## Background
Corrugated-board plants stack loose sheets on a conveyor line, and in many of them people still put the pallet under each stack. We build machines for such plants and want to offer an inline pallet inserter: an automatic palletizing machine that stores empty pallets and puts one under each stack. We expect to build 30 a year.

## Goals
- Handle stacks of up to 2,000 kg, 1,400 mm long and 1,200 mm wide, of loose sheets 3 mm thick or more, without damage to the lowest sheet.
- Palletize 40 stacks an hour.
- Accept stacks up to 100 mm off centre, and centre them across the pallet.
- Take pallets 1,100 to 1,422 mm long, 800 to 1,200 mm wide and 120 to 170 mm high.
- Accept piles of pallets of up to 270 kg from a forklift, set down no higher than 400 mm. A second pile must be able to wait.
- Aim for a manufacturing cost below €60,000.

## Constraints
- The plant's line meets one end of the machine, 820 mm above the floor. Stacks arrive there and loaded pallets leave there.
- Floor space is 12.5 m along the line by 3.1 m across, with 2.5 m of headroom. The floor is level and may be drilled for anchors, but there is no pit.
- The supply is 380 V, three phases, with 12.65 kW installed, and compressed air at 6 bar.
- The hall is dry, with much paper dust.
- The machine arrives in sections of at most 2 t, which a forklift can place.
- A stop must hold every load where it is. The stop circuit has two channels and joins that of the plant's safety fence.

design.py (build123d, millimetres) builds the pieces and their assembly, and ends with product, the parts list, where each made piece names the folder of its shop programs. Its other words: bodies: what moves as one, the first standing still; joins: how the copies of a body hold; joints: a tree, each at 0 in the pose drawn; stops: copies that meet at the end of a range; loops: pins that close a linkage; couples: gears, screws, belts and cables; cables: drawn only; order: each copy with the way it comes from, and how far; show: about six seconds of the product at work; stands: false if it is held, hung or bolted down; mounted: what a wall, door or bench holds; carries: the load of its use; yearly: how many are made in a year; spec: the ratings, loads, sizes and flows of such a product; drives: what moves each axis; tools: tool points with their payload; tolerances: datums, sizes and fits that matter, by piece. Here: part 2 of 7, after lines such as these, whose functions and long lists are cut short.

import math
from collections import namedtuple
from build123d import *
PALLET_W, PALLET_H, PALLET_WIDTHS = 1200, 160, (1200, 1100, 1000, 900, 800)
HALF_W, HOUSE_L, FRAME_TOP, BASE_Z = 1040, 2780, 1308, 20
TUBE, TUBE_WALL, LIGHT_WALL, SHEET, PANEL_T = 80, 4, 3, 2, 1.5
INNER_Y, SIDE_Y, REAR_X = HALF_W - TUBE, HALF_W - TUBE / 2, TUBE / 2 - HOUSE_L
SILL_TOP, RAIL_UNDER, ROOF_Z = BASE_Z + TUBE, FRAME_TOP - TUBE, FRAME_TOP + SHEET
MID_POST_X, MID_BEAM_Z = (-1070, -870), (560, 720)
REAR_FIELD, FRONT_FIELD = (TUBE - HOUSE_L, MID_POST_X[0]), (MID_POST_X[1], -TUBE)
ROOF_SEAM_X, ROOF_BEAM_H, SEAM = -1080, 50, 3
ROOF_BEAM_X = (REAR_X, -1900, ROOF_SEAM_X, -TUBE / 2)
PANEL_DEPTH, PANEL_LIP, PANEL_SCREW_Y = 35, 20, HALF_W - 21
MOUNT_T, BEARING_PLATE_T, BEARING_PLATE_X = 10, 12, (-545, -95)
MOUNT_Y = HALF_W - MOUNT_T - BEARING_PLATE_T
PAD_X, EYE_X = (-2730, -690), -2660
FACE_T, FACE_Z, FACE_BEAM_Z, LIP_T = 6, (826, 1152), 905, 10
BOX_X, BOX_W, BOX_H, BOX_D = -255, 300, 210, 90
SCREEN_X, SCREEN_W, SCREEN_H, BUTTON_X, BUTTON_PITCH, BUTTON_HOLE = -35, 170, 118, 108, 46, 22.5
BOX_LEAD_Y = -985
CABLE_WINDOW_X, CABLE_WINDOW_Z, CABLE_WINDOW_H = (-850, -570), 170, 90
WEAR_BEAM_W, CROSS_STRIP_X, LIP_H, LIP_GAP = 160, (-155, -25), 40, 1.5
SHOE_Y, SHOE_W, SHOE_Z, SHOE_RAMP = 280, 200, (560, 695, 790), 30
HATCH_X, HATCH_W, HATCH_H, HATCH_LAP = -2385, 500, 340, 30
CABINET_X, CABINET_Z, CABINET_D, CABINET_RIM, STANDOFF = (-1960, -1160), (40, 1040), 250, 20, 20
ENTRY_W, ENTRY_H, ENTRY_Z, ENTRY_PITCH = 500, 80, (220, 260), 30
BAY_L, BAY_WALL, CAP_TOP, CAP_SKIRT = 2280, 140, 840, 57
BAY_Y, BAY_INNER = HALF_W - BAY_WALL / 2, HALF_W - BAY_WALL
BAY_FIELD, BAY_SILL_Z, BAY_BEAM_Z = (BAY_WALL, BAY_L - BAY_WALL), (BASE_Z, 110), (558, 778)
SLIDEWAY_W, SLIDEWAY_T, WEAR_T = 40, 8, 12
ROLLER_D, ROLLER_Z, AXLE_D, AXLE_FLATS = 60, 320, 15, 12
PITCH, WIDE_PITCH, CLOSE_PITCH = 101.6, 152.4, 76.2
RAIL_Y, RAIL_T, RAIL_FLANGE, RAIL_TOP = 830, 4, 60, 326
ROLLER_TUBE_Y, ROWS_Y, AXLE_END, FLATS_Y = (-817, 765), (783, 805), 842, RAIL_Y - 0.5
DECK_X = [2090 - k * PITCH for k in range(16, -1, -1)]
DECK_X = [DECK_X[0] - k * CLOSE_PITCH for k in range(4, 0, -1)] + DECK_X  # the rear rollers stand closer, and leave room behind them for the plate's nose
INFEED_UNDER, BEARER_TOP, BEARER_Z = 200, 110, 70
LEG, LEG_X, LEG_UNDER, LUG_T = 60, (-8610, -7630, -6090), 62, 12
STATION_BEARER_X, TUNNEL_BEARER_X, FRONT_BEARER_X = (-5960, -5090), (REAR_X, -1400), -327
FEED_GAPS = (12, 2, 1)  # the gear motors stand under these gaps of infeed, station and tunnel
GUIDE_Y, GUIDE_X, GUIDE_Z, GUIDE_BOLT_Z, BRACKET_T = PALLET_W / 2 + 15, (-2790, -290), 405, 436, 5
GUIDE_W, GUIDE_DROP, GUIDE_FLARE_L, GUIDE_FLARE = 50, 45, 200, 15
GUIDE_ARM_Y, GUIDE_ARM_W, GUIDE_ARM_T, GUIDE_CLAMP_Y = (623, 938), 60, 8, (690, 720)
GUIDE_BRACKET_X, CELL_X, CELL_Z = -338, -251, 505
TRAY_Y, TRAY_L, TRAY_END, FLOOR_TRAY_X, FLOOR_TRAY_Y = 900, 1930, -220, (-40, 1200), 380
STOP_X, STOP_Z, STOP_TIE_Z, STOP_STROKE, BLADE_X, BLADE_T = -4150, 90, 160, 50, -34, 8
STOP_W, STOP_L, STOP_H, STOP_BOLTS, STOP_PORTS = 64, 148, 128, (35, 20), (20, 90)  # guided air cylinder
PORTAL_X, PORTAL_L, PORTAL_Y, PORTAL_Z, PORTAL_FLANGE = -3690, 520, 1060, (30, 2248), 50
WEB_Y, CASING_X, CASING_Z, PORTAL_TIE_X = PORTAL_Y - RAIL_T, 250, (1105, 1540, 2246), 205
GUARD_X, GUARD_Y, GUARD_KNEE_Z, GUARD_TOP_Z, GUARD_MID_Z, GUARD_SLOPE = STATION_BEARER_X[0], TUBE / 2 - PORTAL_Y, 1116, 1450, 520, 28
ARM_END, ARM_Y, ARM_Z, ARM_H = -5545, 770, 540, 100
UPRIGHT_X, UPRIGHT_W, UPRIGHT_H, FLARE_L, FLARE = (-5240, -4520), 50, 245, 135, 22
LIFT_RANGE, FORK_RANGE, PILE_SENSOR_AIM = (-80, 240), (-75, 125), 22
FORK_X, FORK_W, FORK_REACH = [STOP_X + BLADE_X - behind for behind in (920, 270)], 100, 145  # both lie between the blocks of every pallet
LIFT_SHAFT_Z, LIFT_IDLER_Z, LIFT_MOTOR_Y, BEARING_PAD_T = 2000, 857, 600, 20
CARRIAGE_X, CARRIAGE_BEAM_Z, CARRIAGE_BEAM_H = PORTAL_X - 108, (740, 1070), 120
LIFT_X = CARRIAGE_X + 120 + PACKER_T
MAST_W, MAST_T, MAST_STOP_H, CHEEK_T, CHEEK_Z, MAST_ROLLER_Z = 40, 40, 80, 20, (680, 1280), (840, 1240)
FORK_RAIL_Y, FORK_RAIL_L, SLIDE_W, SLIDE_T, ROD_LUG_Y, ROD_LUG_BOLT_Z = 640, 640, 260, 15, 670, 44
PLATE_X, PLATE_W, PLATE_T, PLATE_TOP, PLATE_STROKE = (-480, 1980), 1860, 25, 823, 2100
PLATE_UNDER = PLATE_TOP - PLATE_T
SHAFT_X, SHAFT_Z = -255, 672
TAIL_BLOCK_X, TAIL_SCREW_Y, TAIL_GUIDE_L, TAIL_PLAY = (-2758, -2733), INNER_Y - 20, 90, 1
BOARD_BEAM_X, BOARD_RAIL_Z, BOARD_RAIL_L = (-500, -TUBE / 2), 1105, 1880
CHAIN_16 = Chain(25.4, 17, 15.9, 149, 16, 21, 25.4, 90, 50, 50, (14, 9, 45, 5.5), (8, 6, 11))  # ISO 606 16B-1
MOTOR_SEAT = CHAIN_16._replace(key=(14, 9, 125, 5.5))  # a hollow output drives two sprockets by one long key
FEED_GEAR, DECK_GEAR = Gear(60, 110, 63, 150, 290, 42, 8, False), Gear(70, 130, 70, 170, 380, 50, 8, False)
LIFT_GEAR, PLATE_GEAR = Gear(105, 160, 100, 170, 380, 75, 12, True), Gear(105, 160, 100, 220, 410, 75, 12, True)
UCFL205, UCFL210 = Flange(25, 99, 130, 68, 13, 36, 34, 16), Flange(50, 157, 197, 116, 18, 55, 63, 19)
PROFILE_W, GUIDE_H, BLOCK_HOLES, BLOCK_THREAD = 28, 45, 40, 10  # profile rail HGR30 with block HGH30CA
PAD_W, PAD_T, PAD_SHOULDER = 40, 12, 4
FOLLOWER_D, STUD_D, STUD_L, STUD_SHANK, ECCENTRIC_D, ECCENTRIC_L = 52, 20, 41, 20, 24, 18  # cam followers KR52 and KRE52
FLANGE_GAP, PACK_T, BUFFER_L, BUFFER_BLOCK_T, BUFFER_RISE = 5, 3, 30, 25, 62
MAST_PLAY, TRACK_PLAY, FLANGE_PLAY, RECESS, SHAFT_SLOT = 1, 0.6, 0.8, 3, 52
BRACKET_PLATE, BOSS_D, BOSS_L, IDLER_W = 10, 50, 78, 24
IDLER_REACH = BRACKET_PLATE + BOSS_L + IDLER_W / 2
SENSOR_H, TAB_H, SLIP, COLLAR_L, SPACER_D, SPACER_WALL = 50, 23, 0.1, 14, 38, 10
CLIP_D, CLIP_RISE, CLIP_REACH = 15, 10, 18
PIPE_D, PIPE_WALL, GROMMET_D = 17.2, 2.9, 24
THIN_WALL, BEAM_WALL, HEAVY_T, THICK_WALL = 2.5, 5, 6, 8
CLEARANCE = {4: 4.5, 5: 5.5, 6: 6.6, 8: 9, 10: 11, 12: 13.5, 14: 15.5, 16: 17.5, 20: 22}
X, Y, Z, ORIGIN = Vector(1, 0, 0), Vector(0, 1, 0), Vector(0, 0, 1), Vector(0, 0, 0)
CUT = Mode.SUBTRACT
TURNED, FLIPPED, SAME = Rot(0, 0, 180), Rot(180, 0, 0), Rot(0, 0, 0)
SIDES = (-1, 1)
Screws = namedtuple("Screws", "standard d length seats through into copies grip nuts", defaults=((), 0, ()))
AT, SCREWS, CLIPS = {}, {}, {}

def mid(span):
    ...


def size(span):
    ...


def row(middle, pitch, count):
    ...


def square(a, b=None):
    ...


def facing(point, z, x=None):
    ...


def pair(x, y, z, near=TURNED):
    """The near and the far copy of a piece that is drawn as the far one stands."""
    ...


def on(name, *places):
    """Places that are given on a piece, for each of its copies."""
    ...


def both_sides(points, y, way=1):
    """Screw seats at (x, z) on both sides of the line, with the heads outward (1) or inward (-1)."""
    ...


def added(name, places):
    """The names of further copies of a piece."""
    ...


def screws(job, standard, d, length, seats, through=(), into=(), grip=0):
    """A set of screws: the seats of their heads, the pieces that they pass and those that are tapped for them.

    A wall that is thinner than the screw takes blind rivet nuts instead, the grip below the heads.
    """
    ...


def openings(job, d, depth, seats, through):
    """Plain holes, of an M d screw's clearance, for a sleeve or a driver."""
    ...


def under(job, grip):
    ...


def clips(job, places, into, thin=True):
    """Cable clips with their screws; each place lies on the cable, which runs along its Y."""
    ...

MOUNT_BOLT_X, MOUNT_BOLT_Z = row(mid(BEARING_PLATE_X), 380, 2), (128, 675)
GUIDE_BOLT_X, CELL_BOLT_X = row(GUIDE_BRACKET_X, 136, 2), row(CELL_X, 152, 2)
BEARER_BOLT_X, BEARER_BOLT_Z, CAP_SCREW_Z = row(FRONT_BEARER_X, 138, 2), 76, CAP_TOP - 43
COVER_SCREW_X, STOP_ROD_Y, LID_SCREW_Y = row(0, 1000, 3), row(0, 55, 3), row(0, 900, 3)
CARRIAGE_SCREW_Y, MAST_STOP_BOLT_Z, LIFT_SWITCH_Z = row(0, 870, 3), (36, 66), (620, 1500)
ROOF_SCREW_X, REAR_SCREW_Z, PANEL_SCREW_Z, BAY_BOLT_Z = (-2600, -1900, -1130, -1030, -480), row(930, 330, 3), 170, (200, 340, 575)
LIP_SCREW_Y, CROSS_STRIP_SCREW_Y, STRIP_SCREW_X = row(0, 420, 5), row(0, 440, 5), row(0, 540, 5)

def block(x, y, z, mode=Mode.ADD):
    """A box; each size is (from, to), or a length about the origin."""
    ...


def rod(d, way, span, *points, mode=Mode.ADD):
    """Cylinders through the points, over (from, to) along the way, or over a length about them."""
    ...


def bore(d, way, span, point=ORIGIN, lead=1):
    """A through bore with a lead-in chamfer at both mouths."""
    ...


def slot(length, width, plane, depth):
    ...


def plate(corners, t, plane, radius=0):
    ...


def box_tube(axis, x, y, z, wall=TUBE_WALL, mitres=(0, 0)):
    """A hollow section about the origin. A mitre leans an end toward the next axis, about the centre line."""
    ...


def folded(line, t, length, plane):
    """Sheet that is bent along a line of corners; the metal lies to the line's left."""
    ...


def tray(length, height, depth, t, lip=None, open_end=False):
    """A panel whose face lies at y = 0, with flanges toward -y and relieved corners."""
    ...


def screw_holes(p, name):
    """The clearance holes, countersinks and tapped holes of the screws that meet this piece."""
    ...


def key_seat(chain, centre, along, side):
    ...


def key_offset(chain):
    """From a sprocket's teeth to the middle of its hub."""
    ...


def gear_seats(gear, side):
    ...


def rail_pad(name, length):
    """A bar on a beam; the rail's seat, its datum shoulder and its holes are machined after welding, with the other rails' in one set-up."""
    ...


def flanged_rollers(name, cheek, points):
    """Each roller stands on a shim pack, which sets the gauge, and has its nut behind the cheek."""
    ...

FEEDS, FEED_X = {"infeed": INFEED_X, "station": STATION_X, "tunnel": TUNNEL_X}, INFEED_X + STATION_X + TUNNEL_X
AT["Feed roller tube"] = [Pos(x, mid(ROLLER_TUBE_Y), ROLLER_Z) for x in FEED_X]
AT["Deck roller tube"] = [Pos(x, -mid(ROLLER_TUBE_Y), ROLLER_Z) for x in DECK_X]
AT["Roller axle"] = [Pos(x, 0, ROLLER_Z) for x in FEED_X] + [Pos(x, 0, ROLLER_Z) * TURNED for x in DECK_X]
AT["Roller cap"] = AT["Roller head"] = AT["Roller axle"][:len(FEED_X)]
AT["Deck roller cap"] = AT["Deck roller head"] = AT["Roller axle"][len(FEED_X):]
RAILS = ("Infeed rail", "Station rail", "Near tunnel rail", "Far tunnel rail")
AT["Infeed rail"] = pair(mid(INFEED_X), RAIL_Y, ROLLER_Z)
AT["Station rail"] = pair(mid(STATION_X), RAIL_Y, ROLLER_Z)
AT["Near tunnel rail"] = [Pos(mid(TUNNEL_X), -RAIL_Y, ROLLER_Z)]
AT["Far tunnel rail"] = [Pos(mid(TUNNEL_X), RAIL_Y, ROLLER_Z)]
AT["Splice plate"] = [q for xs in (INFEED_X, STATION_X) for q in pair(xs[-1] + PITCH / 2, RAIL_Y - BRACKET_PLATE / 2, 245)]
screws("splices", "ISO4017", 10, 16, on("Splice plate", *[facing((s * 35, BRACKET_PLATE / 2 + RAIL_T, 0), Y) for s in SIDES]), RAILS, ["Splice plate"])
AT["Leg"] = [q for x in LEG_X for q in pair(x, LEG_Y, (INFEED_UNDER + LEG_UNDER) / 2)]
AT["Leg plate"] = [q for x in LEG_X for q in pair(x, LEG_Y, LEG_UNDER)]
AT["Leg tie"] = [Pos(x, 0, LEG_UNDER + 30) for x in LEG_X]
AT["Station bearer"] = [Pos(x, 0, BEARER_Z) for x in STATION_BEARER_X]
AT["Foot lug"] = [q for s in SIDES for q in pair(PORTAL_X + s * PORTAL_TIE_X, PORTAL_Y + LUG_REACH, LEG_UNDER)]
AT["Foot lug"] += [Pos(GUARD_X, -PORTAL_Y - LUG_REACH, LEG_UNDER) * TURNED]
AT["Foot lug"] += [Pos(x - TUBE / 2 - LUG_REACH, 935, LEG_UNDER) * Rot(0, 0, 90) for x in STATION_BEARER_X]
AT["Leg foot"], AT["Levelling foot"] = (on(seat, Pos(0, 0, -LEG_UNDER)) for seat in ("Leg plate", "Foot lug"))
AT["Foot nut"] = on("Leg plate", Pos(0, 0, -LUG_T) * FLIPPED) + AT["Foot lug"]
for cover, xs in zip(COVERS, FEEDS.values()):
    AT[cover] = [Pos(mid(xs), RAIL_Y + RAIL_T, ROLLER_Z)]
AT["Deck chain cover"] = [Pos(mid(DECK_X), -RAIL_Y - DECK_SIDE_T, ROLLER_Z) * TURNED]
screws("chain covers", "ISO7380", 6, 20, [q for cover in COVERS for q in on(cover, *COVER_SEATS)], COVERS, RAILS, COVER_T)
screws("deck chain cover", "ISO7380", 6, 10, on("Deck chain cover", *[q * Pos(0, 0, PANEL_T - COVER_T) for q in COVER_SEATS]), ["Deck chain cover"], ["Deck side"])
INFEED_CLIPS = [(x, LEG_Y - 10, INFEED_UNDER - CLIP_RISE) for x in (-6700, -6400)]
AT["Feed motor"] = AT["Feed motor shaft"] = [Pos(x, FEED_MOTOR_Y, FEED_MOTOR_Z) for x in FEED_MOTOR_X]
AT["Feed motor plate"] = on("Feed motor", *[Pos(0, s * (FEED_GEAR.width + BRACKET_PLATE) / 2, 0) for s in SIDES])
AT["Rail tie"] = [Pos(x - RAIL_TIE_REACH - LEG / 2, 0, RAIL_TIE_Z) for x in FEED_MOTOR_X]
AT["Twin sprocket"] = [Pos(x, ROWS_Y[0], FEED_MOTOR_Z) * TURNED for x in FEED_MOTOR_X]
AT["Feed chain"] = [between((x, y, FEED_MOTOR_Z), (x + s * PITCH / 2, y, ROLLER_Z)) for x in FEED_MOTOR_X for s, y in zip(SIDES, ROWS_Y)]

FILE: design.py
screws("feed motors", "ISO4017", 8, 25, on("Feed motor", *gear_seats(FEED_GEAR, -1), *gear_seats(FEED_GEAR, 1)))
clips("infeed clips", [facing(q, -Z, Y) for q in INFEED_CLIPS], ["Infeed rail"])

AT["Chain loop"], AT["Long chain loop"], AT["Deck chain loop"], AT["Short chain loop"], LOOPS, first = [], [], [], [], [], 1
for xs, gap, side in (*[(xs, gap, 1) for xs, gap in zip(FEEDS.values(), FEED_GAPS)], (DECK_X, len(DECK_X), -1)):
    for k in [*range(min(gap, len(xs) - 1) - 1, -1, -1), *range(gap + 1, len(xs) - 1)]:
        loop = {CLOSE_PITCH: "Short chain loop", PITCH: "Deck chain loop" if xs is DECK_X else "Chain loop", WIDE_PITCH: "Long chain loop"}[round(xs[k + 1] - xs[k], 1)]
        AT[loop].append(Pos(xs[k], side * ROWS_Y[(k - gap + (k > gap)) % 2], ROLLER_Z))
        LOOPS.append((f"{loop}-{len(AT[loop])}", first + k + (k < gap), first + k + (k > gap)))  # chain, driving roller, driven roller
    first += len(xs)


def make_stop_tie():
    with BuildPart() as p:
        box_tube("Y", TUBE, 2 * RAIL_Y, TUBE)
        screw_holes(p, "Stop tie")
    return p.part


def make_stop_cylinder():
    with BuildPart() as p:
        block(STOP_W, STOP_L, (0, 110))
        rod(50, Z, (20, 40 + STOP_STROKE), mode=CUT)
        rod(20 + SLIP, Z, (20, 110), *[(0, y, 0) for y in STOP_ROD_Y], mode=CUT)
        screw_holes(p, "Stop cylinder")
    return p.part


def make_stop_piston():
    with BuildPart() as p:
        block(60, 146, (112, STOP_H))
        rod(20, Z, (21, 112), *[(0, y, 0) for y in STOP_ROD_Y])
        rod(50 - SLIP, Z, (20, 40))
        rod(8, Z, (112, STOP_H), *STOP_HOLES, mode=CUT)
    return p.part


def make_stop_blade():
    with BuildPart() as p:
        folded([(BLADE_X, 126), (BLADE_X, 0), (35, 0)], BLADE_T, 400, Plane.XZ)
        screw_holes(p, "Stop blade")
    return p.part


# A blade rises between two rollers and stops the pile between the arms
STOP_HOLES = [(-5, s * 30, 0) for s in SIDES]
AT["Stop tie"] = [Pos(STOP_X + STOP_W / 2 + TUBE / 2, 0, STOP_TIE_Z)]
AT["Stop cylinder"] = AT["Stop piston"] = [Pos(STOP_X, 0, STOP_Z)]
AT["Stop blade"] = [Pos(STOP_X, 0, STOP_Z + STOP_H)]
screws("stop cylinder", "ISO4017", 8, 90, [facing((STOP_X - STOP_W / 2, y, STOP_TIE_Z + z), -X) for y, z in square(*STOP_BOLTS)], ["Stop cylinder"], ["Stop tie"], STOP_W)
screws("stop blade", "ISO4017", 8, 20, on("Stop blade", *[Pos(x, y, BLADE_T) for x, y, _ in STOP_HOLES]), ["Stop blade"])


def make_pallet_guide():
    """An angle whose face, at y = 0, hangs beside the pallet's blocks and flares at both ends."""
    a, flare = size(GUIDE_X) / 2 + 10, GUIDE_FLARE_L * math.tan(math.radians(GUIDE_FLARE))
    tongue = (-GUIDE_DROP, -3 * RAIL_T)
    with BuildPart() as p:
        folded([(GUIDE_W, 0), (0, 0), (0, -GUIDE_DROP)], RAIL_T, size(GUIDE_X), Plane.YZ)
        folded([(-a - GUIDE_FLARE_L, flare), (-a, 0), (a, 0), (a + GUIDE_FLARE_L, flare)], RAIL_T, size(tongue), Plane.XY.offset(mid(tongue)))
    return p.part


def make_guide_arm():
    """Its slot lets the guide in as far as the narrowest pallet."""
    bolts = (GUIDE_CLAMP_Y[0], GUIDE_CLAMP_Y[1] + (PALLET_W - PALLET_WIDTHS[-1]) / 2)
    with BuildPart() as p:
        block(GUIDE_ARM_W, size(GUIDE_ARM_Y), (0, GUIDE_ARM_T))
        slot(size(bolts) + CLEARANCE[8], CLEARANCE[8], Plane((0, mid(bolts) - mid(GUIDE_ARM_Y), 0), x_dir=Y, z_dir=Z), GUIDE_ARM_T)
    return p.part


def make_front_guide_bracket():
    with BuildPart() as p:
        folded([(BRACKET_END_Y - MOUNT_Y, -BRACKET_T), (0, -BRACKET_T), (0, 60)], BRACKET_T, 180, Plane.YZ)
        screw_holes(p, "Front guide bracket")
    return p.part


def make_rear_guide_bracket():
    with BuildPart() as p:
        folded([(BRACKET_END_Y - INNER_Y, -GUIDE_ARM_T), (0, -GUIDE_ARM_T), (0, 90)], GUIDE_ARM_T, GUIDE_ARM_W, Plane.YZ)
        screw_holes(p, "Rear guide bracket")
    return p.part


def cable_tray(name, length):
    with BuildPart() as p:
        folded([(-45, 45), (-45, 0), (45, 0), (45, 45)], PANEL_T, length, Plane.YZ)
        screw_holes(p, name)
    return p.part


def make_cable_tray():
    return cable_tray("Cable tray", TRAY_L - SEAM)


BRACKET_END_Y = GUIDE_Y + GUIDE_W + 5
MOUNTS = ("Mounting panel", "Drive panel", "Bearing plate")
BEARERS = ("Station bearer", "Portal tie", "Tunnel bearer", "Front bearer")
AT["Pallet guide"] = pair(mid(GUIDE_X), GUIDE_Y, GUIDE_Z)
AT["Guide arm"] = [q for x in (REAR_X, GUIDE_BRACKET_X) for q in pair(x, mid(GUIDE_ARM_Y), GUIDE_Z)]
AT["Front guide bracket"] = pair(GUIDE_BRACKET_X, MOUNT_Y, GUIDE_Z)
AT["Rear guide bracket"] = pair(REAR_X, INNER_Y, GUIDE_Z)
AT["Cable tray"] = [Pos(x, TRAY_Y, BEARER_TOP) for x in row(TRAY_END - 1.5 * TRAY_L, TRAY_L, 3)]
screws("front guide brackets", "ISO4017", 12, 40, both_sides([(x, GUIDE_BOLT_Z) for x in GUIDE_BOLT_X], HALF_W), (*MOUNTS, "Front guide bracket"))
screws("rear guide brackets", "ISO4017", 8, 25, both_sides([(REAR_X, GUIDE_BOLT_Z + z) for z in (0, 40)], INNER_Y - GUIDE_ARM_T, -1), ["Rear guide bracket"],
       ["Rear post", "Far rear post"], GUIDE_ARM_T)
for job, x, bracket, grip in (("rear guides", REAR_X, "Rear guide bracket", 0), ("front guides", GUIDE_BRACKET_X, "Front guide bracket", GUIDE_ARM_T)):
    screws(job, "ISO4017", 8, 25, [Pos(x, s * y, GUIDE_Z + GUIDE_ARM_T) for s in SIDES for y in GUIDE_CLAMP_Y], into=[bracket], grip=grip)
screws("rails", "ISO4017", 8, 25, [Pos(x, s * (RAIL_Y - 36), BEARER_TOP + RAIL_T) for s in SIDES
                                    for x in (*STATION_BEARER_X, PORTAL_X - PORTAL_TIE_X, *TUNNEL_BEARER_X, FRONT_BEARER_X)], RAILS, BEARERS, RAIL_T)
screws("trays", "ISO7380", 6, 20, [Pos(x, TRAY_Y, BEARER_TOP + PANEL_T) for x in (*STATION_BEARER_X, PORTAL_X + PORTAL_TIE_X, *TUNNEL_BEARER_X, FRONT_BEARER_X)],
       ["Cable tray"], BEARERS, PANEL_T)


# ---------------------------------------------------------------- Portal and guard

def make_portal_side():
    a = PORTAL_L / 2
    with BuildPart() as p:
        folded([(a, -PORTAL_FLANGE), (a, 0), (-a, 0), (-a, -PORTAL_FLANGE)], RAIL_T, size(PORTAL_Z), Plane.XY)
        rod(BUTTON_HOLE, X, 2 * RAIL_T, PORTAL_BUTTON, mode=CUT)
    return p.part


def make_far_portal_side():
    with BuildPart() as p:
        add(make_portal_side())
        screw_holes(p, "Far portal side")
    return p.part


def make_portal_tie():
    with BuildPart() as p:
        box_tube("Y", TUBE, 2 * WEB_Y, TUBE, LIGHT_WALL)
        screw_holes(p, "Portal tie")
    return p.part


def make_portal_head():
    with BuildPart() as p:
        box_tube("Y", TUBE / 2, 2 * WEB_Y, TUBE)
        screw_holes(p, "Portal head")
    return p.part


def make_casing_rail():
    with BuildPart() as p:
        box_tube("Y", 25, 2 * WEB_Y, 60, THIN_WALL)
        screw_holes(p, "Casing rail")
    return p.part


def make_upper_casing():
    with BuildPart() as p:
        block((0, PANEL_T), CASING_W, size(CASING_Z[1:]) - SEAM)
        screw_holes(p, "Upper casing")
    return p.part


def make_lower_casing():
    with BuildPart() as p:
        block((0, PANEL_T), CASING_W, size(CASING_Z[:2]) - SEAM)
        screw_holes(p, "Lower casing")
    return p.part


def make_portal_lid():
    with BuildPart() as p:
        block(PORTAL_L, 2 * PORTAL_Y, (0, SHEET))
        fillet(p.edges().filter_by(Axis.Z), 2 * RAIL_T)
        screw_holes(p, "Portal lid")
    return p.part


def front_and_back(x, z):
    return [Pos(PORTAL_X - x, 0, z) * TURNED, Pos(PORTAL_X + x, 0, z)]


CASING_W, CASING_SCREW_Y = 2 * (PORTAL_Y - PORTAL_FLANGE - 1), row(0, 640, 4)
PORTAL_BUTTON, CASING_RAIL_Z = (PORTAL_L / 2, -30, 1000 - mid(PORTAL_Z)), (CASING_Z[0] + 32, CASING_Z[1])
RISER_X, RISER_Y, LOOP_Y = PORTAL_X + CASING_X - 25 - CLIP_RISE, (960, 915), (780, 330, 250)  # the leads' way along the casing rails
AT["Portal side"] = [Pos(PORTAL_X, -PORTAL_Y, mid(PORTAL_Z)) * TURNED]
AT["Far portal side"] = [Pos(PORTAL_X, PORTAL_Y, mid(PORTAL_Z))]
AT["Portal tie"] = [Pos(PORTAL_X + s * PORTAL_TIE_X, 0, BEARER_Z) for s in SIDES]
AT["Portal head"] = front_and_back(CASING_X - TUBE / 4, PORTAL_Z[1] - TUBE / 2)
AT["Casing rail"] = [q for z in CASING_RAIL_Z for q in front_and_back(CASING_X - 12.5, z)]
AT["Upper casing"] = front_and_back(CASING_X, mid(CASING_Z[1:]))
AT["Lower casing"] = front_and_back(CASING_X, mid(CASING_Z[:2]))
AT["Portal lid"] = [Pos(PORTAL_X, 0, PORTAL_Z[1])]
screws("casing", "ISO7380", 6, 20, [facing((PORTAL_X + s * (CASING_X + PANEL_T), y, z), X * s) for s in SIDES for y in CASING_SCREW_Y
                                    for z in (CASING_Z[0] + 17, CASING_Z[1] - 15, CASING_Z[1] + 15, CASING_Z[2] - 45)], ["Upper casing", "Lower casing"], ["Casing rail", "Portal head"], PANEL_T)
screws("portal lid", "ISO7380", 6, 20, on("Portal head", *[Pos(0, y, TUBE / 2 + SHEET) for y in LID_SCREW_Y]), ["Portal lid"], ["Portal head"], SHEET)
clips("portal clips", [facing((RISER_X, y, z), -X, -Y) for z in CASING_RAIL_Z for y in RISER_Y][:3]
      + [facing((RISER_X, y, CASING_RAIL_Z[0] - CLIP_REACH), -X, Z) for y in LOOP_Y[:2]], ["Casing rail"])

KNEE_MITRE, TOP_MITRE = (90 - GUARD_SLOPE) / 2, GUARD_SLOPE / 2
SLOPE_L = (GUARD_TOP_Z - GUARD_KNEE_Z) / math.sin(math.radians(GUARD_SLOPE))
GUARD_TOP_X = (GUARD_X + SLOPE_L * math.cos(math.radians(GUARD_SLOPE)), PORTAL_X - PORTAL_L / 2)
GUARD_RAIL_X = (GUARD_X + TUBE / 2, GUARD_TOP_X[1])


def make_guard_post():
    with BuildPart() as p:
        box_tube("Z", TUBE, TUBE, GUARD_KNEE_Z - PORTAL_Z[0], LIGHT_WALL, (0, -KNEE_MITRE))
    return p.part


def make_guard_slope():
    with BuildPart() as p:
        box_tube("Z", TUBE, TUBE, SLOPE_L, LIGHT_WALL, (KNEE_MITRE, -TOP_MITRE))
    return p.part


def make_guard_top():
    with BuildPart() as p:
        box_tube("Z", TUBE, TUBE, size(GUARD_TOP_X), LIGHT_WALL, (TOP_MITRE, 0))
    return p.part


def make_guard_rail():
    with BuildPart() as p:
        box_tube("X", size(GUARD_RAIL_X), TUBE, TUBE, LIGHT_WALL)
    return p.part


AT["Guard post"] = [Pos(GUARD_X, GUARD_Y, (GUARD_KNEE_Z + PORTAL_Z[0]) / 2)]
AT["Guard slope"] = [Pos((GUARD_X + GUARD_TOP_X[0]) / 2, GUARD_Y, (GUARD_KNEE_Z + GUARD_TOP_Z) / 2) * Rot(0, 90 - GUARD_SLOPE, 0)]
AT["Guard top"] = [Pos(mid(GUARD_TOP_X), GUARD_Y, GUARD_TOP_Z) * Rot(0, 90, 0)]
AT["Guard rail"] = [Pos(mid(GUARD_RAIL_X), GUARD_Y, z) for z in (BEARER_Z, GUARD_MID_Z)]


# ---------------------------------------------------------------- Dispenser carriage and fork arms

CHEEK_Y = WEB_Y - MAST_T - FLANGE_GAP - PACK_T
MAST_Z = (CHEEK_Z[0] + LIFT_RANGE[0] - BUFFER_L, CHEEK_Z[1] + LIFT_RANGE[1] + BUFFER_L)
LIFT_BEARING_Y = WEB_Y - BEARING_PAD_T
LIFT_CHAIN_Y = LIFT_BEARING_Y - IDLER_REACH
LIFT_KEYS = {MOTOR_SEAT: [LIFT_MOTOR_Y], CHAIN_16: [s * (LIFT_CHAIN_Y - key_offset(CHAIN_16)) for s in SIDES]}
SLIDE_X = CARRIAGE_X - TUBE / 2 - PAD_T - GUIDE_H
ARM_X = (ARM_END, SLIDE_X - SLIDE_T)
AIR_X, AIR_Z, ROD_OUT = CARRIAGE_X - 10, mid(CARRIAGE_BEAM_Z), 37 + FORK_RANGE[1]
AIR_Y = ROD_LUG_Y - SLIDE_T / 2 - ROD_OUT
AIR_HOLES, ROD_LOCK_L = square(28.25), 75  # ISO 15552, bore 63; the rod lock sits between the cylinder and its web
AIR_L = 121 + size(FORK_RANGE) + ROD_LOCK_L
AIR_PORTS, REED_Y = (-18 - ROD_LOCK_L, 18 - AIR_L), (56 - AIR_L, -80 - ROD_LOCK_L)


def hanging(x, y, z):
    """On a cross shaft whose gear motor hangs down."""
    return facing((x, y, z), -X, -Z)


def make_mast():
    with BuildPart() as p:
        block(MAST_W, MAST_T, size(MAST_Z) + MAST_STOP_H)  # bright bar, whose sharp corners give the flanges a flat to run on
        screw_holes(p, "Mast")
    return p.part


def make_mast_stop():
    with BuildPart() as p:
        folded([(-55, 0), (0, 0), (0, MAST_STOP_H)], HEAVY_T, MAST_W, Plane.YZ)
        rod(8, Z, (0, HEAVY_T), (0, MAST_T - BUFFER_RISE, 0), mode=CUT)
        screw_holes(p, "Mast stop")
    return p.part


def make_bearing_pad():
    with BuildPart() as p:
        block(220, (0, BEARING_PAD_T), 120)
        screw_holes(p, "Bearing pad")
    return p.part


def make_lift_motor_plate():
    a, top, shaft = CASING_X - TUBE / 2 - HEAVY_T, PORTAL_Z[1] - LIFT_SHAFT_Z - 10, LIFT_X - PORTAL_X
    with BuildPart() as p:
        plate([(shaft - 105, -100), (shaft + 105, -100), (a, top - 60), (a, top), (-a, top), (-a, top - 60)], BRACKET_PLATE, Plane.XZ)
        rod(80, Y, BRACKET_PLATE, (shaft, 0, 0), mode=CUT)
        screw_holes(p, "Lift motor plate")
    return p.part


def make_motor_plate_tab():
    with BuildPart() as p:
        block((-HEAVY_T, 0), 90, 70)
        screw_holes(p, "Motor plate tab")
    return p.part


def make_lift_shaft():
    with BuildPart() as p:
        rod(CHAIN_16.bore, Y, 2 * LIFT_BEARING_Y - 8)
        for seat, places in LIFT_KEYS.items():
            for y in places:
                key_seat(seat, (0, y, 0), Y, -X)
    return p.part


# The carriage hangs in two chains from a cross shaft in the portal's head
AT["Mast"] = pair(CARRIAGE_X, WEB_Y - MAST_T / 2, mid(MAST_Z) + MAST_STOP_H / 2)
AT["Mast stop"] = pair(CARRIAGE_X, WEB_Y - MAST_T, MAST_Z[1])
AT["Bearing pad"] = pair(LIFT_X, LIFT_BEARING_Y, LIFT_SHAFT_Z)
AT["Lift motor plate"] = [Pos(PORTAL_X, LIFT_MOTOR_Y - (LIFT_GEAR.width + BRACKET_PLATE) / 2, LIFT_SHAFT_Z)]
AT["Motor plate tab"] = [Pos(0, AT["Lift motor plate"][0].position.Y, 0) * q for q in on("Portal head", Pos(-TUBE / 4, 0, 0))]
AT["Lift shaft"] = [Pos(LIFT_X, 0, LIFT_SHAFT_Z)]
AT["Lift motor"] = AT["Lift motor sleeve"] = [hanging(LIFT_X, LIFT_MOTOR_Y, LIFT_SHAFT_Z)]
AT["Lift chain"] = [hanging(LIFT_X, s * LIFT_CHAIN_Y, LIFT_SHAFT_Z) for s in SIDES]
screws("lift motor", "ISO4017", 12, 30, on("Lift motor", *gear_seats(LIFT_GEAR, 1)), ["Lift motor plate"])
screws("motor tabs", "ISO4017", 8, 25, on("Motor plate tab", *[facing((-HEAVY_T, y, z), -X) for y, z in square(30, 18)]), ["Motor plate tab"], ["Portal head"], HEAVY_T)
screws("mast stops", "ISO4017", 8, 40, on("Mast stop", *[facing((0, -HEAVY_T, z), -Y) for z in MAST_STOP_BOLT_Z]), ["Mast stop"], ["Mast"])
screws("lift bearings", "ISO4017", 16, 35, both_sides([(x, LIFT_SHAFT_Z) for x in row(LIFT_X, UCFL210.bolts, 2)], LIFT_BEARING_Y - UCFL210.thick, -1), into=["Bearing pad"])


def make_lower_carriage_beam():
    with BuildPart() as p:
        box_tube("Y", TUBE, 2 * (CHEEK_Y - CHEEK_T), CARRIAGE_BEAM_H, HEAVY_T)
        screw_holes(p, "Lower carriage beam")
    return p.part


def make_upper_carriage_beam():
    with BuildPart() as p:
        box_tube("Y", TUBE, 2 * (CHEEK_Y - CHEEK_T), CARRIAGE_BEAM_H, THICK_WALL)
        screw_holes(p, "Upper carriage beam")
    return p.part


def make_fork_rail_pad():
    return rail_pad("Fork rail pad", FORK_RAIL_L)


def make_carriage_cheek():
    with BuildPart() as p:
        block(170, (-CHEEK_T, 0), size(CHEEK_Z))
        fillet(p.edges().filter_by(Axis.Y), 10)
        for q in MAST_ROLLERS:
            bore(ECCENTRIC_D, Y, (-CHEEK_T, 0), q, 0.5)
    return p.part


def make_carriage_sheet():
    with BuildPart() as p:
        block((0, PANEL_T), 1780, size(CARRIAGE_BEAM_Z) + CARRIAGE_BEAM_H)
        screw_holes(p, "Carriage sheet")
    return p.part


def make_cylinder_web():
    with BuildPart() as p:
        block(90, (0, BRACKET_PLATE), size(CARRIAGE_BEAM_Z) - CARRIAGE_BEAM_H)
        rod(46, Y, (0, BRACKET_PLATE), mode=CUT)
        screw_holes(p, "Cylinder web")
    return p.part


def make_fork_cylinder():
    with BuildPart() as p:
        block(70, (-AIR_L, 0), 70)
        for y in AIR_PORTS:
            block(75, (y - 18, y + 18), 75)
            rod(16, Z, (36, 50), (0, y, 0))  # push-in fitting
        rod(16, Z, (34, 50), (0, -ROD_LOCK_L / 2, 0))  # air opens the rod lock here
        rod(45, Y, (0, 20))
        rod(63, Y, (-70 - size(FORK_RANGE) - ROD_LOCK_L, -45 - ROD_LOCK_L), mode=CUT)
        rod(20 + SLIP, Y, (-45 - ROD_LOCK_L, 20), mode=CUT)
        rod(8, Y, (-18, 0), *[(x, 0, z) for x, z in AIR_HOLES], mode=CUT)
        for y in REED_Y:
            block(8, (y, y + 28), (-44, -35))  # reed switch
    return p.part


def make_fork_piston():
    with BuildPart() as p:
        rod(63 - SLIP, Y, (FORK_RANGE[0] - 70 - ROD_LOCK_L, FORK_RANGE[0] - 45 - ROD_LOCK_L))
        rod(20, Y, (FORK_RANGE[0] - 45 - ROD_LOCK_L, ROD_OUT))
        rod(16, Y, (ROD_OUT, ROD_OUT + 32))
    return p.part


def make_far_arm_slide():
    """It has a pair of holes for the rod's lug at each width of pallet."""
    a, top = SLIDE_W / 2, CARRIAGE_BEAM_Z[1] + 40 - ARM_Z
    with BuildPart() as p:
        plate([(-a, -60), (50, -60), (a, 150), (a, top), (-a, top)], SLIDE_T, Plane.YZ, 8)
        screw_holes(p, "Far arm slide")
    return p.part


def make_near_arm_slide():
    with BuildPart() as p:
        add(make_far_arm_slide())
        mirror(about=Plane.XZ, mode=Mode.REPLACE)
    return p.part


def make_rod_lug():
    with BuildPart() as p:
        block((SLIDE_X + LUG_T - AIR_X, 25), (0, SLIDE_T), 50)
        rod(CLEARANCE[16], Y, (0, SLIDE_T), mode=CUT)
    return p.part


def make_lug_foot():
    with BuildPart() as p:
        block((0, LUG_T), 60, 120)
        fillet(p.edges().filter_by(Axis.X), 6)
        screw_holes(p, "Lug foot")
    return p.part


def make_fork_arm():
    with BuildPart() as p:
        box_tube("X", size(ARM_X), TUBE, ARM_H)
        screw_holes(p, "Fork arm")
    return p.part


def make_arm_cap():
    with BuildPart() as p:
        block((-RAIL_T, 0), TUBE, ARM_H)
        fillet(p.edges().filter_by(Axis.X), TUBE_WALL)
    return p.part


def make_arm_gusset():
    with BuildPart() as p:
        plate([(-180, 0), (0, 0), (0, 240), (-15, 240), (-180, 15)], BRACKET_PLATE, Plane.XZ)
    return p.part

def make_fork():
    a, tip = FORK_W / 2, -FORK_REACH
    with BuildPart() as p:
        plate([(-a, 30), (-a, tip + 35), (20 - a, tip), (a - 20, tip), (a, tip + 35), (a, 30)], LUG_T, Plane.XY.offset(-LUG_T / 2), 10)
    return p.part


def make_upright_saddle():
    with BuildPart() as p:
        folded([(TUBE / 2 + RAIL_T, 5 - ARM_H), (TUBE / 2 + RAIL_T, RAIL_T), (-TUBE / 2, RAIL_T)], RAIL_T, 200, Plane.YZ)
        screw_holes(p, "Upright saddle")
    return p.part


def make_upright():
    with BuildPart() as p:
        box_tube("Z", UPRIGHT_W, TUBE, UPRIGHT_H, LIGHT_WALL, (0, -FLARE / 2))
    return p.part


def make_upright_flare():
    with BuildPart() as p:
        box_tube("Z", UPRIGHT_W, TUBE, FLARE_L, LIGHT_WALL, (FLARE / 2, 0))
    return p.part


def make_upright_cap():
    with BuildPart() as p:
        block(UPRIGHT_W, TUBE, (0, RAIL_T))
        fillet(p.edges().filter_by(Axis.Z), LIGHT_WALL)
    return p.part


MAST_ROLLERS = [(x, 0, z - mid(CHEEK_Z)) for x in row(0, MAST_W + FOLLOWER_D + MAST_PLAY, 2) for z in MAST_ROLLER_Z]
FORK_RAIL_HOLES = row(0, 80, 8)
CARRIAGE_CLIP = Vector(CARRIAGE_X + TUBE / 2 + PANEL_T + CLIP_RISE, LOOP_Y[2], CARRIAGE_BEAM_Z[1])
CARRIAGE_BEAMS = ("Lower carriage beam", "Upper carriage beam")
for beam, z in zip(CARRIAGE_BEAMS, CARRIAGE_BEAM_Z):
    AT[beam] = [Pos(CARRIAGE_X, 0, z)]
AT["Carriage cheek"] = pair(CARRIAGE_X, CHEEK_Y, mid(CHEEK_Z))
flanged_rollers("Mast roller", "Carriage cheek", MAST_ROLLERS)
AT["Carriage sheet"] = [Pos(CARRIAGE_X + TUBE / 2, 0, AIR_Z)]
AT["Cylinder web"] = AT["Fork cylinder"] = AT["Fork piston"] = pair(AIR_X, AIR_Y, AIR_Z)
AT["Rod lug"] = pair(AIR_X, AIR_Y + ROD_OUT, AIR_Z, FLIPPED)
AT["Lug foot"] = pair(SLIDE_X, ROD_LUG_Y, AIR_Z, SAME)
AT["Rod nut"] = on("Rod lug", facing((0, SLIDE_T, 0), Y))
AT["Fork rail"] = AT["Fork rail pad"] = [facing((SLIDE_X + GUIDE_H, s * FORK_RAIL_Y, z), -X, Z) for s in SIDES for z in CARRIAGE_BEAM_Z]
AT["Fork block"] = [facing((SLIDE_X + GUIDE_H, s * y, z), -X, Z) for s in SIDES for z in CARRIAGE_BEAM_Z for y in row(ARM_Y, SLIDE_W / 2, 2)]
AT["Near arm slide"] = [Pos(SLIDE_X - SLIDE_T / 2, -ARM_Y, ARM_Z)]
AT["Far arm slide"] = [Pos(SLIDE_X - SLIDE_T / 2, ARM_Y, ARM_Z)]
AT["Fork arm"] = pair(mid(ARM_X), ARM_Y, ARM_Z, SAME)
AT["Arm cap"] = pair(ARM_END, ARM_Y, ARM_Z, SAME)
AT["Arm gusset"] = pair(ARM_X[1], ARM_Y, ARM_Z + ARM_H / 2, SAME)
AT["Fork"] = [q for x in FORK_X for q in pair(x, ARM_Y, ARM_Z - ARM_H / 2)]  # their tips open to 100 beside the pallet and close to 100 under it
AT["Upright saddle"] = [q for x in UPRIGHT_X for q in pair(x, ARM_Y, ARM_Z + ARM_H / 2)]
AT["Upright"] = on("Upright saddle", Pos(0, (UPRIGHT_W - TUBE) / 2, RAIL_T + UPRIGHT_H / 2) * Rot(0, 0, 90))
AT["Upright flare"] = on("Upright", Pos(0, 0, UPRIGHT_H / 2) * Rot(0, FLARE, 0) * Pos(0, 0, FLARE_L / 2))
AT["Upright cap"] = on("Upright flare", Pos(0, 0, FLARE_L / 2))
screws("carriage sheet", "ISO7380", 6, 10, [facing((CARRIAGE_X + TUBE / 2 + PANEL_T, y, z), X) for y in CARRIAGE_SCREW_Y for z in CARRIAGE_BEAM_Z], ["Carriage sheet"], CARRIAGE_BEAMS)
screws("fork cylinders", "ISO4762", 8, 25, on("Cylinder web", *[facing((x, BRACKET_PLATE, z), Y) for x, z in AIR_HOLES]), ["Cylinder web"])
screws("fork rails", "ISO4762", 8, 30, on("Fork rail", *[Pos(0, y, 14) for y in FORK_RAIL_HOLES]), into=("Fork rail pad", *CARRIAGE_BEAMS))
screws("arm slides", "ISO10642", 8, 20, on("Fork block", *[Pos(x, y, GUIDE_H + SLIDE_T - RECESS) for x, y in square(BLOCK_HOLES / 2)]), ["Far arm slide"])
screws("rod lugs", "ISO10642", 10, 25, on("Lug foot", *[facing((-SLIDE_T, 0, s * ROD_LUG_BOLT_Z), -X) for s in SIDES]), into=["Lug foot"])
SCREWS["pallet widths"] = Screws("ISO10642", 10, 25, [Pos(0, (PALLET_W - w) / 2, 0) * q for w in PALLET_WIDTHS for q in SCREWS["rod lugs"].seats], ["Far arm slide"], ())
clips("carriage clip", [facing(CARRIAGE_CLIP, X, Y)], ["Upper carriage beam"], thin=False)
openings("carriage clip hole", 6, 20, SCREWS["carriage clip"].seats, ["Carriage sheet"])
screws("uprights", "ISO4017", 8, 25, on("Upright saddle", *[Pos(s * 72, 0, RAIL_T) for s in SIDES]), ["Upright saddle"], ["Fork arm"], RAIL_T)


# ---------------------------------------------------------------- Housing frame

def make_foot_pad():
    with BuildPart() as p:
        block(150, (-100, TUBE / 2), (0, BASE_Z))
        rod(22, Z, (0, BASE_Z), (50, -68, 0), mode=CUT)  # for an M16 floor anchor
    return p.part


def make_rear_post():
    with BuildPart() as p:
        box_tube("Z", TUBE, TUBE, FRAME_TOP - BASE_Z, HEAVY_T)
        screw_holes(p, "Rear post")
    return p.part


def make_far_rear_post():
    with BuildPart() as p:
        add(make_rear_post())
        mirror(about=Plane.XZ, mode=Mode.REPLACE)
    return p.part


def make_front_post():
    with BuildPart() as p:
        box_tube("Z", TUBE, TUBE, FRAME_TOP - BASE_Z)
        screw_holes(p, "Front post")
    return p.part


def make_far_front_post():
    with BuildPart() as p:
        box_tube("Z", TUBE, TUBE, FRAME_TOP - BASE_Z)
        screw_holes(p, "Far front post")
    return p.part


def make_mid_post():
    with BuildPart() as p:
        box_tube("Z", size(MID_POST_X), TUBE, RAIL_UNDER - SILL_TOP)
        screw_holes(p, "Mid post")
    return p.part


def make_far_mid_post():
    with BuildPart() as p:
        box_tube("Z", size(MID_POST_X), TUBE, RAIL_UNDER - SILL_TOP)
        screw_holes(p, "Far mid post")
    return p.part


def make_sill():
    with BuildPart() as p:
        box_tube("X", HOUSE_L - 2 * TUBE, TUBE, TUBE, LIGHT_WALL)
        screw_holes(p, "Sill")
    return p.part


def make_top_rail():
    with BuildPart() as p:
        box_tube("X", HOUSE_L - 2 * TUBE, TUBE, TUBE, LIGHT_WALL)
        rod(GROMMET_D, Z, TUBE, (-HOUSE_L / 2 - BOX_X, -SIDE_Y - BOX_LEAD_Y, 0), mode=CUT)  # for the panel's leads
        screw_holes(p, "Top rail")
        for s in SIDES:
            rod(CLEARANCE[10], Z, (0, TUBE), (s * (EYE_X + HOUSE_L / 2), 0, 0), mode=CUT)
    return p.part


def make_mid_beam():
    with BuildPart() as p:
        box_tube("X", size(REAR_FIELD), TUBE, size(MID_BEAM_Z))
        screw_holes(p, "Mid beam")
    return p.part


def make_roof_beam():
    with BuildPart() as p:
        box_tube("Y", TUBE, 2 * INNER_Y, ROOF_BEAM_H, LIGHT_WALL)
    return p.part


def make_tunnel_bearer():
    with BuildPart() as p:
        box_tube("Y", TUBE, 2 * INNER_Y, TUBE, LIGHT_WALL)
        screw_holes(p, "Tunnel bearer")
    return p.part


def make_front_bearer():
    with BuildPart() as p:
        box_tube("Y", TUBE, 2 * (INNER_Y - BRACKET_PLATE), TUBE, LIGHT_WALL)
        screw_holes(p, "Front bearer")
    return p.part


def make_bearer_flange():
    with BuildPart() as p:
        block(180, (-BRACKET_PLATE, 0), TUBE)
        screw_holes(p, "Bearer flange")
    return p.part


def make_wear_beam():
    with BuildPart() as p:
        box_tube("Y", WEAR_BEAM_W, 2 * INNER_Y, TUBE)
        screw_holes(p, "Wear beam")
    return p.part


def make_pallet_shoe():
    """Its face lies under the stripping face and holds the pallet against the plate's drag; its ramp pushes on a pallet that stands short."""
    ramp = size(SHOE_Z[:2]) * math.tan(math.radians(SHOE_RAMP))
    with BuildPart() as p:
        folded([(0, size(SHOE_Z[1:])), (0, 0), (-ramp, -size(SHOE_Z[:2]))], FACE_T, SHOE_W, Plane.XZ)
    return p.part


def make_face_beam():
    with BuildPart() as p:
        box_tube("Y", TUBE, 2 * INNER_Y, TUBE, LIGHT_WALL)
    return p.part


def make_rail_beam():
    with BuildPart() as p:
        box_tube("Y", TUBE, 2 * INNER_Y, TUBE, BEAM_WALL)
        screw_holes(p, "Rail beam")
    return p.part


def make_side_bearer():
    with BuildPart() as p:
        box_tube("X", size(FRONT_FIELD), TUBE / 2, TUBE, LIGHT_WALL)
    return p.part


POSTS = ("Rear post", "Far rear post", "Mid post", "Far mid post", "Front post", "Far front post")
END_POSTS = ("End post", "Far end post")
POST_Z, WEAR_BEAM_Z, RAIL_BEAM_Z = mid((BASE_Z, FRAME_TOP)), PLATE_UNDER - WEAR_T - TUBE / 2, BOARD_RAIL_Z - PAD_T - TUBE / 2
AT["Foot pad"] = [q for x in PAD_X for q in (Pos(x, -SIDE_Y, BASE_Z) * FLIPPED, Pos(x, SIDE_Y, 0))]
for post, x in (("rear post", REAR_X), ("mid post", mid(MID_POST_X)), ("front post", -TUBE / 2)):
    AT[post.capitalize()], AT[f"Far {post}"] = [Pos(x, -SIDE_Y, POST_Z)], [Pos(x, SIDE_Y, POST_Z)]
AT["Sill"] = pair(-HOUSE_L / 2, SIDE_Y, SILL_TOP - TUBE / 2, SAME)
AT["Top rail"] = pair(-HOUSE_L / 2, SIDE_Y, FRAME_TOP - TUBE / 2)
AT["Mid beam"] = pair(mid(REAR_FIELD), SIDE_Y, mid(MID_BEAM_Z))
AT["Roof beam"] = [Pos(x, 0, FRAME_TOP - ROOF_BEAM_H / 2) for x in ROOF_BEAM_X]
AT["Tunnel bearer"] = [Pos(x, 0, BEARER_Z) for x in TUNNEL_BEARER_X]
AT["Front bearer"] = [Pos(FRONT_BEARER_X, 0, BEARER_Z)]
AT["Bearer flange"] = pair(FRONT_BEARER_X, INNER_Y, BEARER_Z)
AT["Wear beam"] = [Pos(-WEAR_BEAM_W / 2, 0, WEAR_BEAM_Z)]
AT["Pallet shoe"] = pair(0, SHOE_Y, SHOE_Z[1], SAME)
AT["Face beam"] = [Pos(-TUBE / 2, 0, FACE_BEAM_Z)]
AT["Rail beam"] = [Pos(x, 0, RAIL_BEAM_Z) for x in BOARD_BEAM_X]
AT["Side bearer"] = pair(mid(FRONT_FIELD), INNER_Y + TUBE / 4, RAIL_BEAM_Z)
screws("front bearer", "ISO4017", 10, 100, both_sides([(x, BEARER_BOLT_Z) for x in BEARER_BOLT_X], HALF_W), ["Sill"], ["Bearer flange"])

MOUNT_Z = (SILL_TOP, MID_BEAM_Z[1])


def shaft_notch(x):
    """The plate's shaft is lowered into this."""
    top = size(MOUNT_Z) / 2
    slot(2 * (MOUNT_Z[1] - SHAFT_Z) + 66, 66, Plane((SHAFT_X - x, 0, top), x_dir=Z, z_dir=Y), 20)


def make_mounting_panel():
    with BuildPart() as p:
        block(size(FRONT_FIELD), MOUNT_T, size(MOUNT_Z))
        screw_holes(p, "Mounting panel")
    return p.part


def make_drive_panel():
    with BuildPart() as p:
        block(size(FRONT_FIELD), MOUNT_T, size(MOUNT_Z))
        shaft_notch(mid(FRONT_FIELD))
        slot(size(CABLE_WINDOW_X), CABLE_WINDOW_H, Plane((mid(CABLE_WINDOW_X) - mid(FRONT_FIELD), 0, CABLE_WINDOW_Z - mid(MOUNT_Z)), x_dir=X, z_dir=Y), MOUNT_T)
        screw_holes(p, "Drive panel")
    return p.part


def make_window_grommet():
    with BuildPart() as p:
        for more, depth in ((0.06, MOUNT_T + 2), (12, -3)):
            with BuildSketch(Plane.XZ):
                SlotOverall(size(CABLE_WINDOW_X) + more, CABLE_WINDOW_H + more)
            extrude(amount=depth)
        slot(size(CABLE_WINDOW_X) - 6, CABLE_WINDOW_H - 6, Plane.XZ, 2 * MOUNT_T)
    return p.part


def make_bearing_plate():
    with BuildPart() as p:
        block(size(BEARING_PLATE_X), BEARING_PLATE_T, size(MOUNT_Z))
        shaft_notch(mid(BEARING_PLATE_X))
        screw_holes(p, "Bearing plate")
    return p.part


AT["Mounting panel"] = [Pos(mid(FRONT_FIELD), MOUNT_T / 2 - HALF_W, mid(MOUNT_Z))]
AT["Drive panel"] = [Pos(mid(FRONT_FIELD), HALF_W - MOUNT_T / 2, mid(MOUNT_Z))]
AT["Bearing plate"] = pair(mid(BEARING_PLATE_X), MOUNT_Y + BEARING_PLATE_T / 2, mid(MOUNT_Z), SAME)
AT["Window grommet"] = [Pos(mid(CABLE_WINDOW_X), HALF_W, CABLE_WINDOW_Z)]
screws("bearing plates", "ISO4017", 16, 40, both_sides([(x, z) for x in MOUNT_BOLT_X for z in MOUNT_BOLT_Z], HALF_W), MOUNTS)
AT["Panel nut"] = under("bearing plates", HALF_W - MOUNT_Y)


# ---------------------------------------------------------------- Panels, roof and stripping face

FIELDS = {"Lower panel": (REAR_FIELD, (SILL_TOP, MID_BEAM_Z[0])), "Upper panel": (REAR_FIELD, (MID_BEAM_Z[1], RAIL_UNDER)),
          "Front panel": (FRONT_FIELD, (MID_BEAM_Z[1], RAIL_UNDER)), "Bay panel": (BAY_FIELD, (BAY_SILL_Z[1], BAY_BEAM_Z[0]))}


def side_panel(name):
    """A flush tray with a seam all round, which is screwed to the posts through its end flanges and a shim."""
    xs, zs = FIELDS[name]
    with BuildPart() as p:
        tray(size(xs) - 2 * SEAM, size(zs) - 2 * SEAM, PANEL_DEPTH, PANEL_T, PANEL_LIP)
        screw_holes(p, name)
    return p.part


def make_lower_panel():
    return side_panel("Lower panel")


def make_upper_panel():
    return side_panel("Upper panel")


def panel_window(x, z, w, h):
    block(tuple(row(x - mid(REAR_FIELD), w, 2)), 2 * PANEL_T, tuple(row(z, h, 2)), CUT)


def make_far_lower_panel():
    with BuildPart() as p:
        add(make_lower_panel())
        panel_window(HATCH_X, 0, HATCH_W, HATCH_H)
        panel_window(mid(CABINET_X), mid(ENTRY_Z) - mid(FIELDS["Lower panel"][1]), ENTRY_W + 20, ENTRY_H + 20)
        screw_holes(p, "Far lower panel")
    return p.part


def make_far_upper_panel():
    with BuildPart() as p:
        add(make_upper_panel())
        panel_window(HATCH_X, 0, HATCH_W, HATCH_H)
        screw_holes(p, "Far upper panel")
    return p.part


def make_hatch():
    with BuildPart() as p:
        block(HATCH_W + 2 * HATCH_LAP, (0, PANEL_T), HATCH_H + 2 * HATCH_LAP)
        fillet(p.edges().filter_by(Axis.Y), 10)
        screw_holes(p, "Hatch")
    return p.part


def make_front_panel():
    return side_panel("Front panel")


def make_bay_panel():
    return side_panel("Bay panel")


PANEL_SHIMS, FAR_PANELS = {}, ("Far lower panel", "Far upper panel")
for panel, (xs, zs) in FIELDS.items():
    AT[panel] = pair(mid(xs), HALF_W, mid(zs))
    screws(panel, "ISO7380", 6, 20, [facing((x - s * (SEAM + PANEL_T), y, mid(zs) + z), -X * s) for s, x in zip(SIDES, xs) for y, z in square(PANEL_SCREW_Y, PANEL_SCREW_Z)],
           [panel], (*POSTS, "Bay post", *END_POSTS), SEAM + PANEL_T)
    PANEL_SHIMS[panel] = added("Panel shim", under(panel, PANEL_T))

# Two hatches on the far side come off from outside, for the plate's chains, rollers and switch and for the pallet guides
AT["Far lower panel"], AT["Far upper panel"] = [AT["Lower panel"].pop()], [AT["Upper panel"].pop()]
AT["Hatch"] = [q for panel in FAR_PANELS for q in on(panel, Pos(HATCH_X - mid(REAR_FIELD), 0, 0))]
screws("hatches", "ISO7380", 6, 20, on("Hatch", *[facing((x, PANEL_T, z), Y) for x, z in square((HATCH_W + HATCH_LAP) / 2, (HATCH_H + HATCH_LAP) / 2)]), ["Hatch"], FAR_PANELS, PANEL_T)

REAR_ROOF_X, FRONT_ROOF_X, REAR_SHEET_Z = (-HOUSE_L, ROOF_SEAM_X - SEAM), (ROOF_SEAM_X + SEAM, 0), (FRAME_TOP + MID_BEAM_Z[0]) / 2


def make_rear_roof():
    with BuildPart() as p:
        block(size(REAR_ROOF_X), 2 * HALF_W, (0, SHEET))
        rod(CLEARANCE[10], Z, (0, SHEET), *[(EYE_X - mid(REAR_ROOF_X), s * SIDE_Y, 0) for s in SIDES], mode=CUT)
        screw_holes(p, "Rear roof")
    return p.part


def make_front_roof():
    with BuildPart() as p:
        block(size(FRONT_ROOF_X), 2 * HALF_W, (0, SHEET))
        block(tuple(row(BOX_X - mid(FRONT_ROOF_X), BOX_W + 2 * SEAM, 2)), (-HALF_W, BOX_D + SEAM - HALF_W), (0, SHEET), CUT)  # it lifts off past the panel box
        screw_holes(p, "Front roof")
    return p.part


def make_rear_sheet():
    with BuildPart() as p:
        block((-PANEL_T, 0), 2 * HALF_W - 10, FRAME_TOP - MID_BEAM_Z[0])
        rod(40, X, (-PANEL_T, 0), *[(0, s * TAIL_SCREW_Y, SHAFT_Z - REAR_SHEET_Z) for s in SIDES], mode=CUT)  # for a socket on the tension nuts
        screw_holes(p, "Rear sheet")
    return p.part


def make_eye_bolt():
    with BuildPart() as p:
        with Locations((0, 0, 22)):
            Torus(17.5, 5, rotation=(90, 0, 0))
        block(60, 60, (-5, 4), CUT)
        rod(25, Z, (0, 8))
        rod(10, Z, (-17, 0))
    return p.part


def make_eye_pad():
    with BuildPart() as p:
        block(60, 60, (-LUG_T, 0))
        Hole(5)
    return p.part


def make_stripping_face():
    step, a = CAP_TOP + 2 - FACE_Z[0], BAY_INNER - 5
    with BuildPart() as p:
        plate([(-a, 0), (a, 0), (a, step), (HALF_W, step), (HALF_W, size(FACE_Z)), (-HALF_W, size(FACE_Z)), (-HALF_W, step), (-a, step)], FACE_T, Plane.YZ.offset(FACE_T / 2))
        screw_holes(p, "Stripping face")
    return p.part


def make_stripping_lip():
    with BuildPart() as p:
        block(LIP_T, 2 * (BAY_INNER - 5), LIP_H)
        screw_holes(p, "Stripping lip")
    return p.part


def make_cross_wear_strip():
    with BuildPart() as p:
        block(size(CROSS_STRIP_X), PLATE_W, WEAR_T)
        screw_holes(p, "Cross wear strip")
    return p.part


AT["Rear roof"] = [Pos(mid(REAR_ROOF_X), 0, FRAME_TOP)]
AT["Front roof"] = [Pos(mid(FRONT_ROOF_X), 0, FRAME_TOP)]
AT["Rear sheet"] = [Pos(-HOUSE_L, 0, REAR_SHEET_Z)]
AT["Eye bolt"] = pair(EYE_X, SIDE_Y, ROOF_Z)
AT["Eye pad"] = on("Eye bolt", Pos(0, 0, -SHEET - LIGHT_WALL))  # welded inside the rail's end
AT["Stripping face"] = [Pos(0, 0, FACE_Z[0])]
AT["Stripping lip"] = [Pos(-LIP_T / 2, 0, PLATE_TOP + LIP_GAP + LIP_H / 2)]
AT["Cross wear strip"] = [Pos(mid(CROSS_STRIP_X), 0, PLATE_UNDER - WEAR_T / 2)]  # the withdrawn plate's nose stays on it
screws("roof", "ISO7380", 6, 20, [Pos(x, s * (HALF_W - 20), ROOF_Z) for s in SIDES for x in ROOF_SCREW_X], ["Rear roof", "Front roof"], ["Top rail"], SHEET)
screws("rear sheet", "ISO7380", 6, 20, [facing((-HOUSE_L - PANEL_T, s * SIDE_Y, z), -X) for s in SIDES for z in REAR_SCREW_Z], ["Rear sheet"], POSTS, PANEL_T)
screws("lip", "ISO10642", 6, 16, on("Stripping lip", *[facing((-LIP_T / 2, y, 5), -X) for y in LIP_SCREW_Y]), ["Stripping lip"], ["Stripping face"])
screws("cross wear strip", "ISO10642", 6, 25, [Pos(mid(CROSS_STRIP_X), y, PLATE_UNDER - RECESS) for y in CROSS_STRIP_SCREW_Y], ["Cross wear strip"], ["Wear beam"], WEAR_T - RECESS)

# ---------------------------------------------------------------- Bay

def make_post_pad():
    with BuildPart() as p:
        block(BAY_WALL, BAY_WALL, (0, BASE_Z))
    return p.part
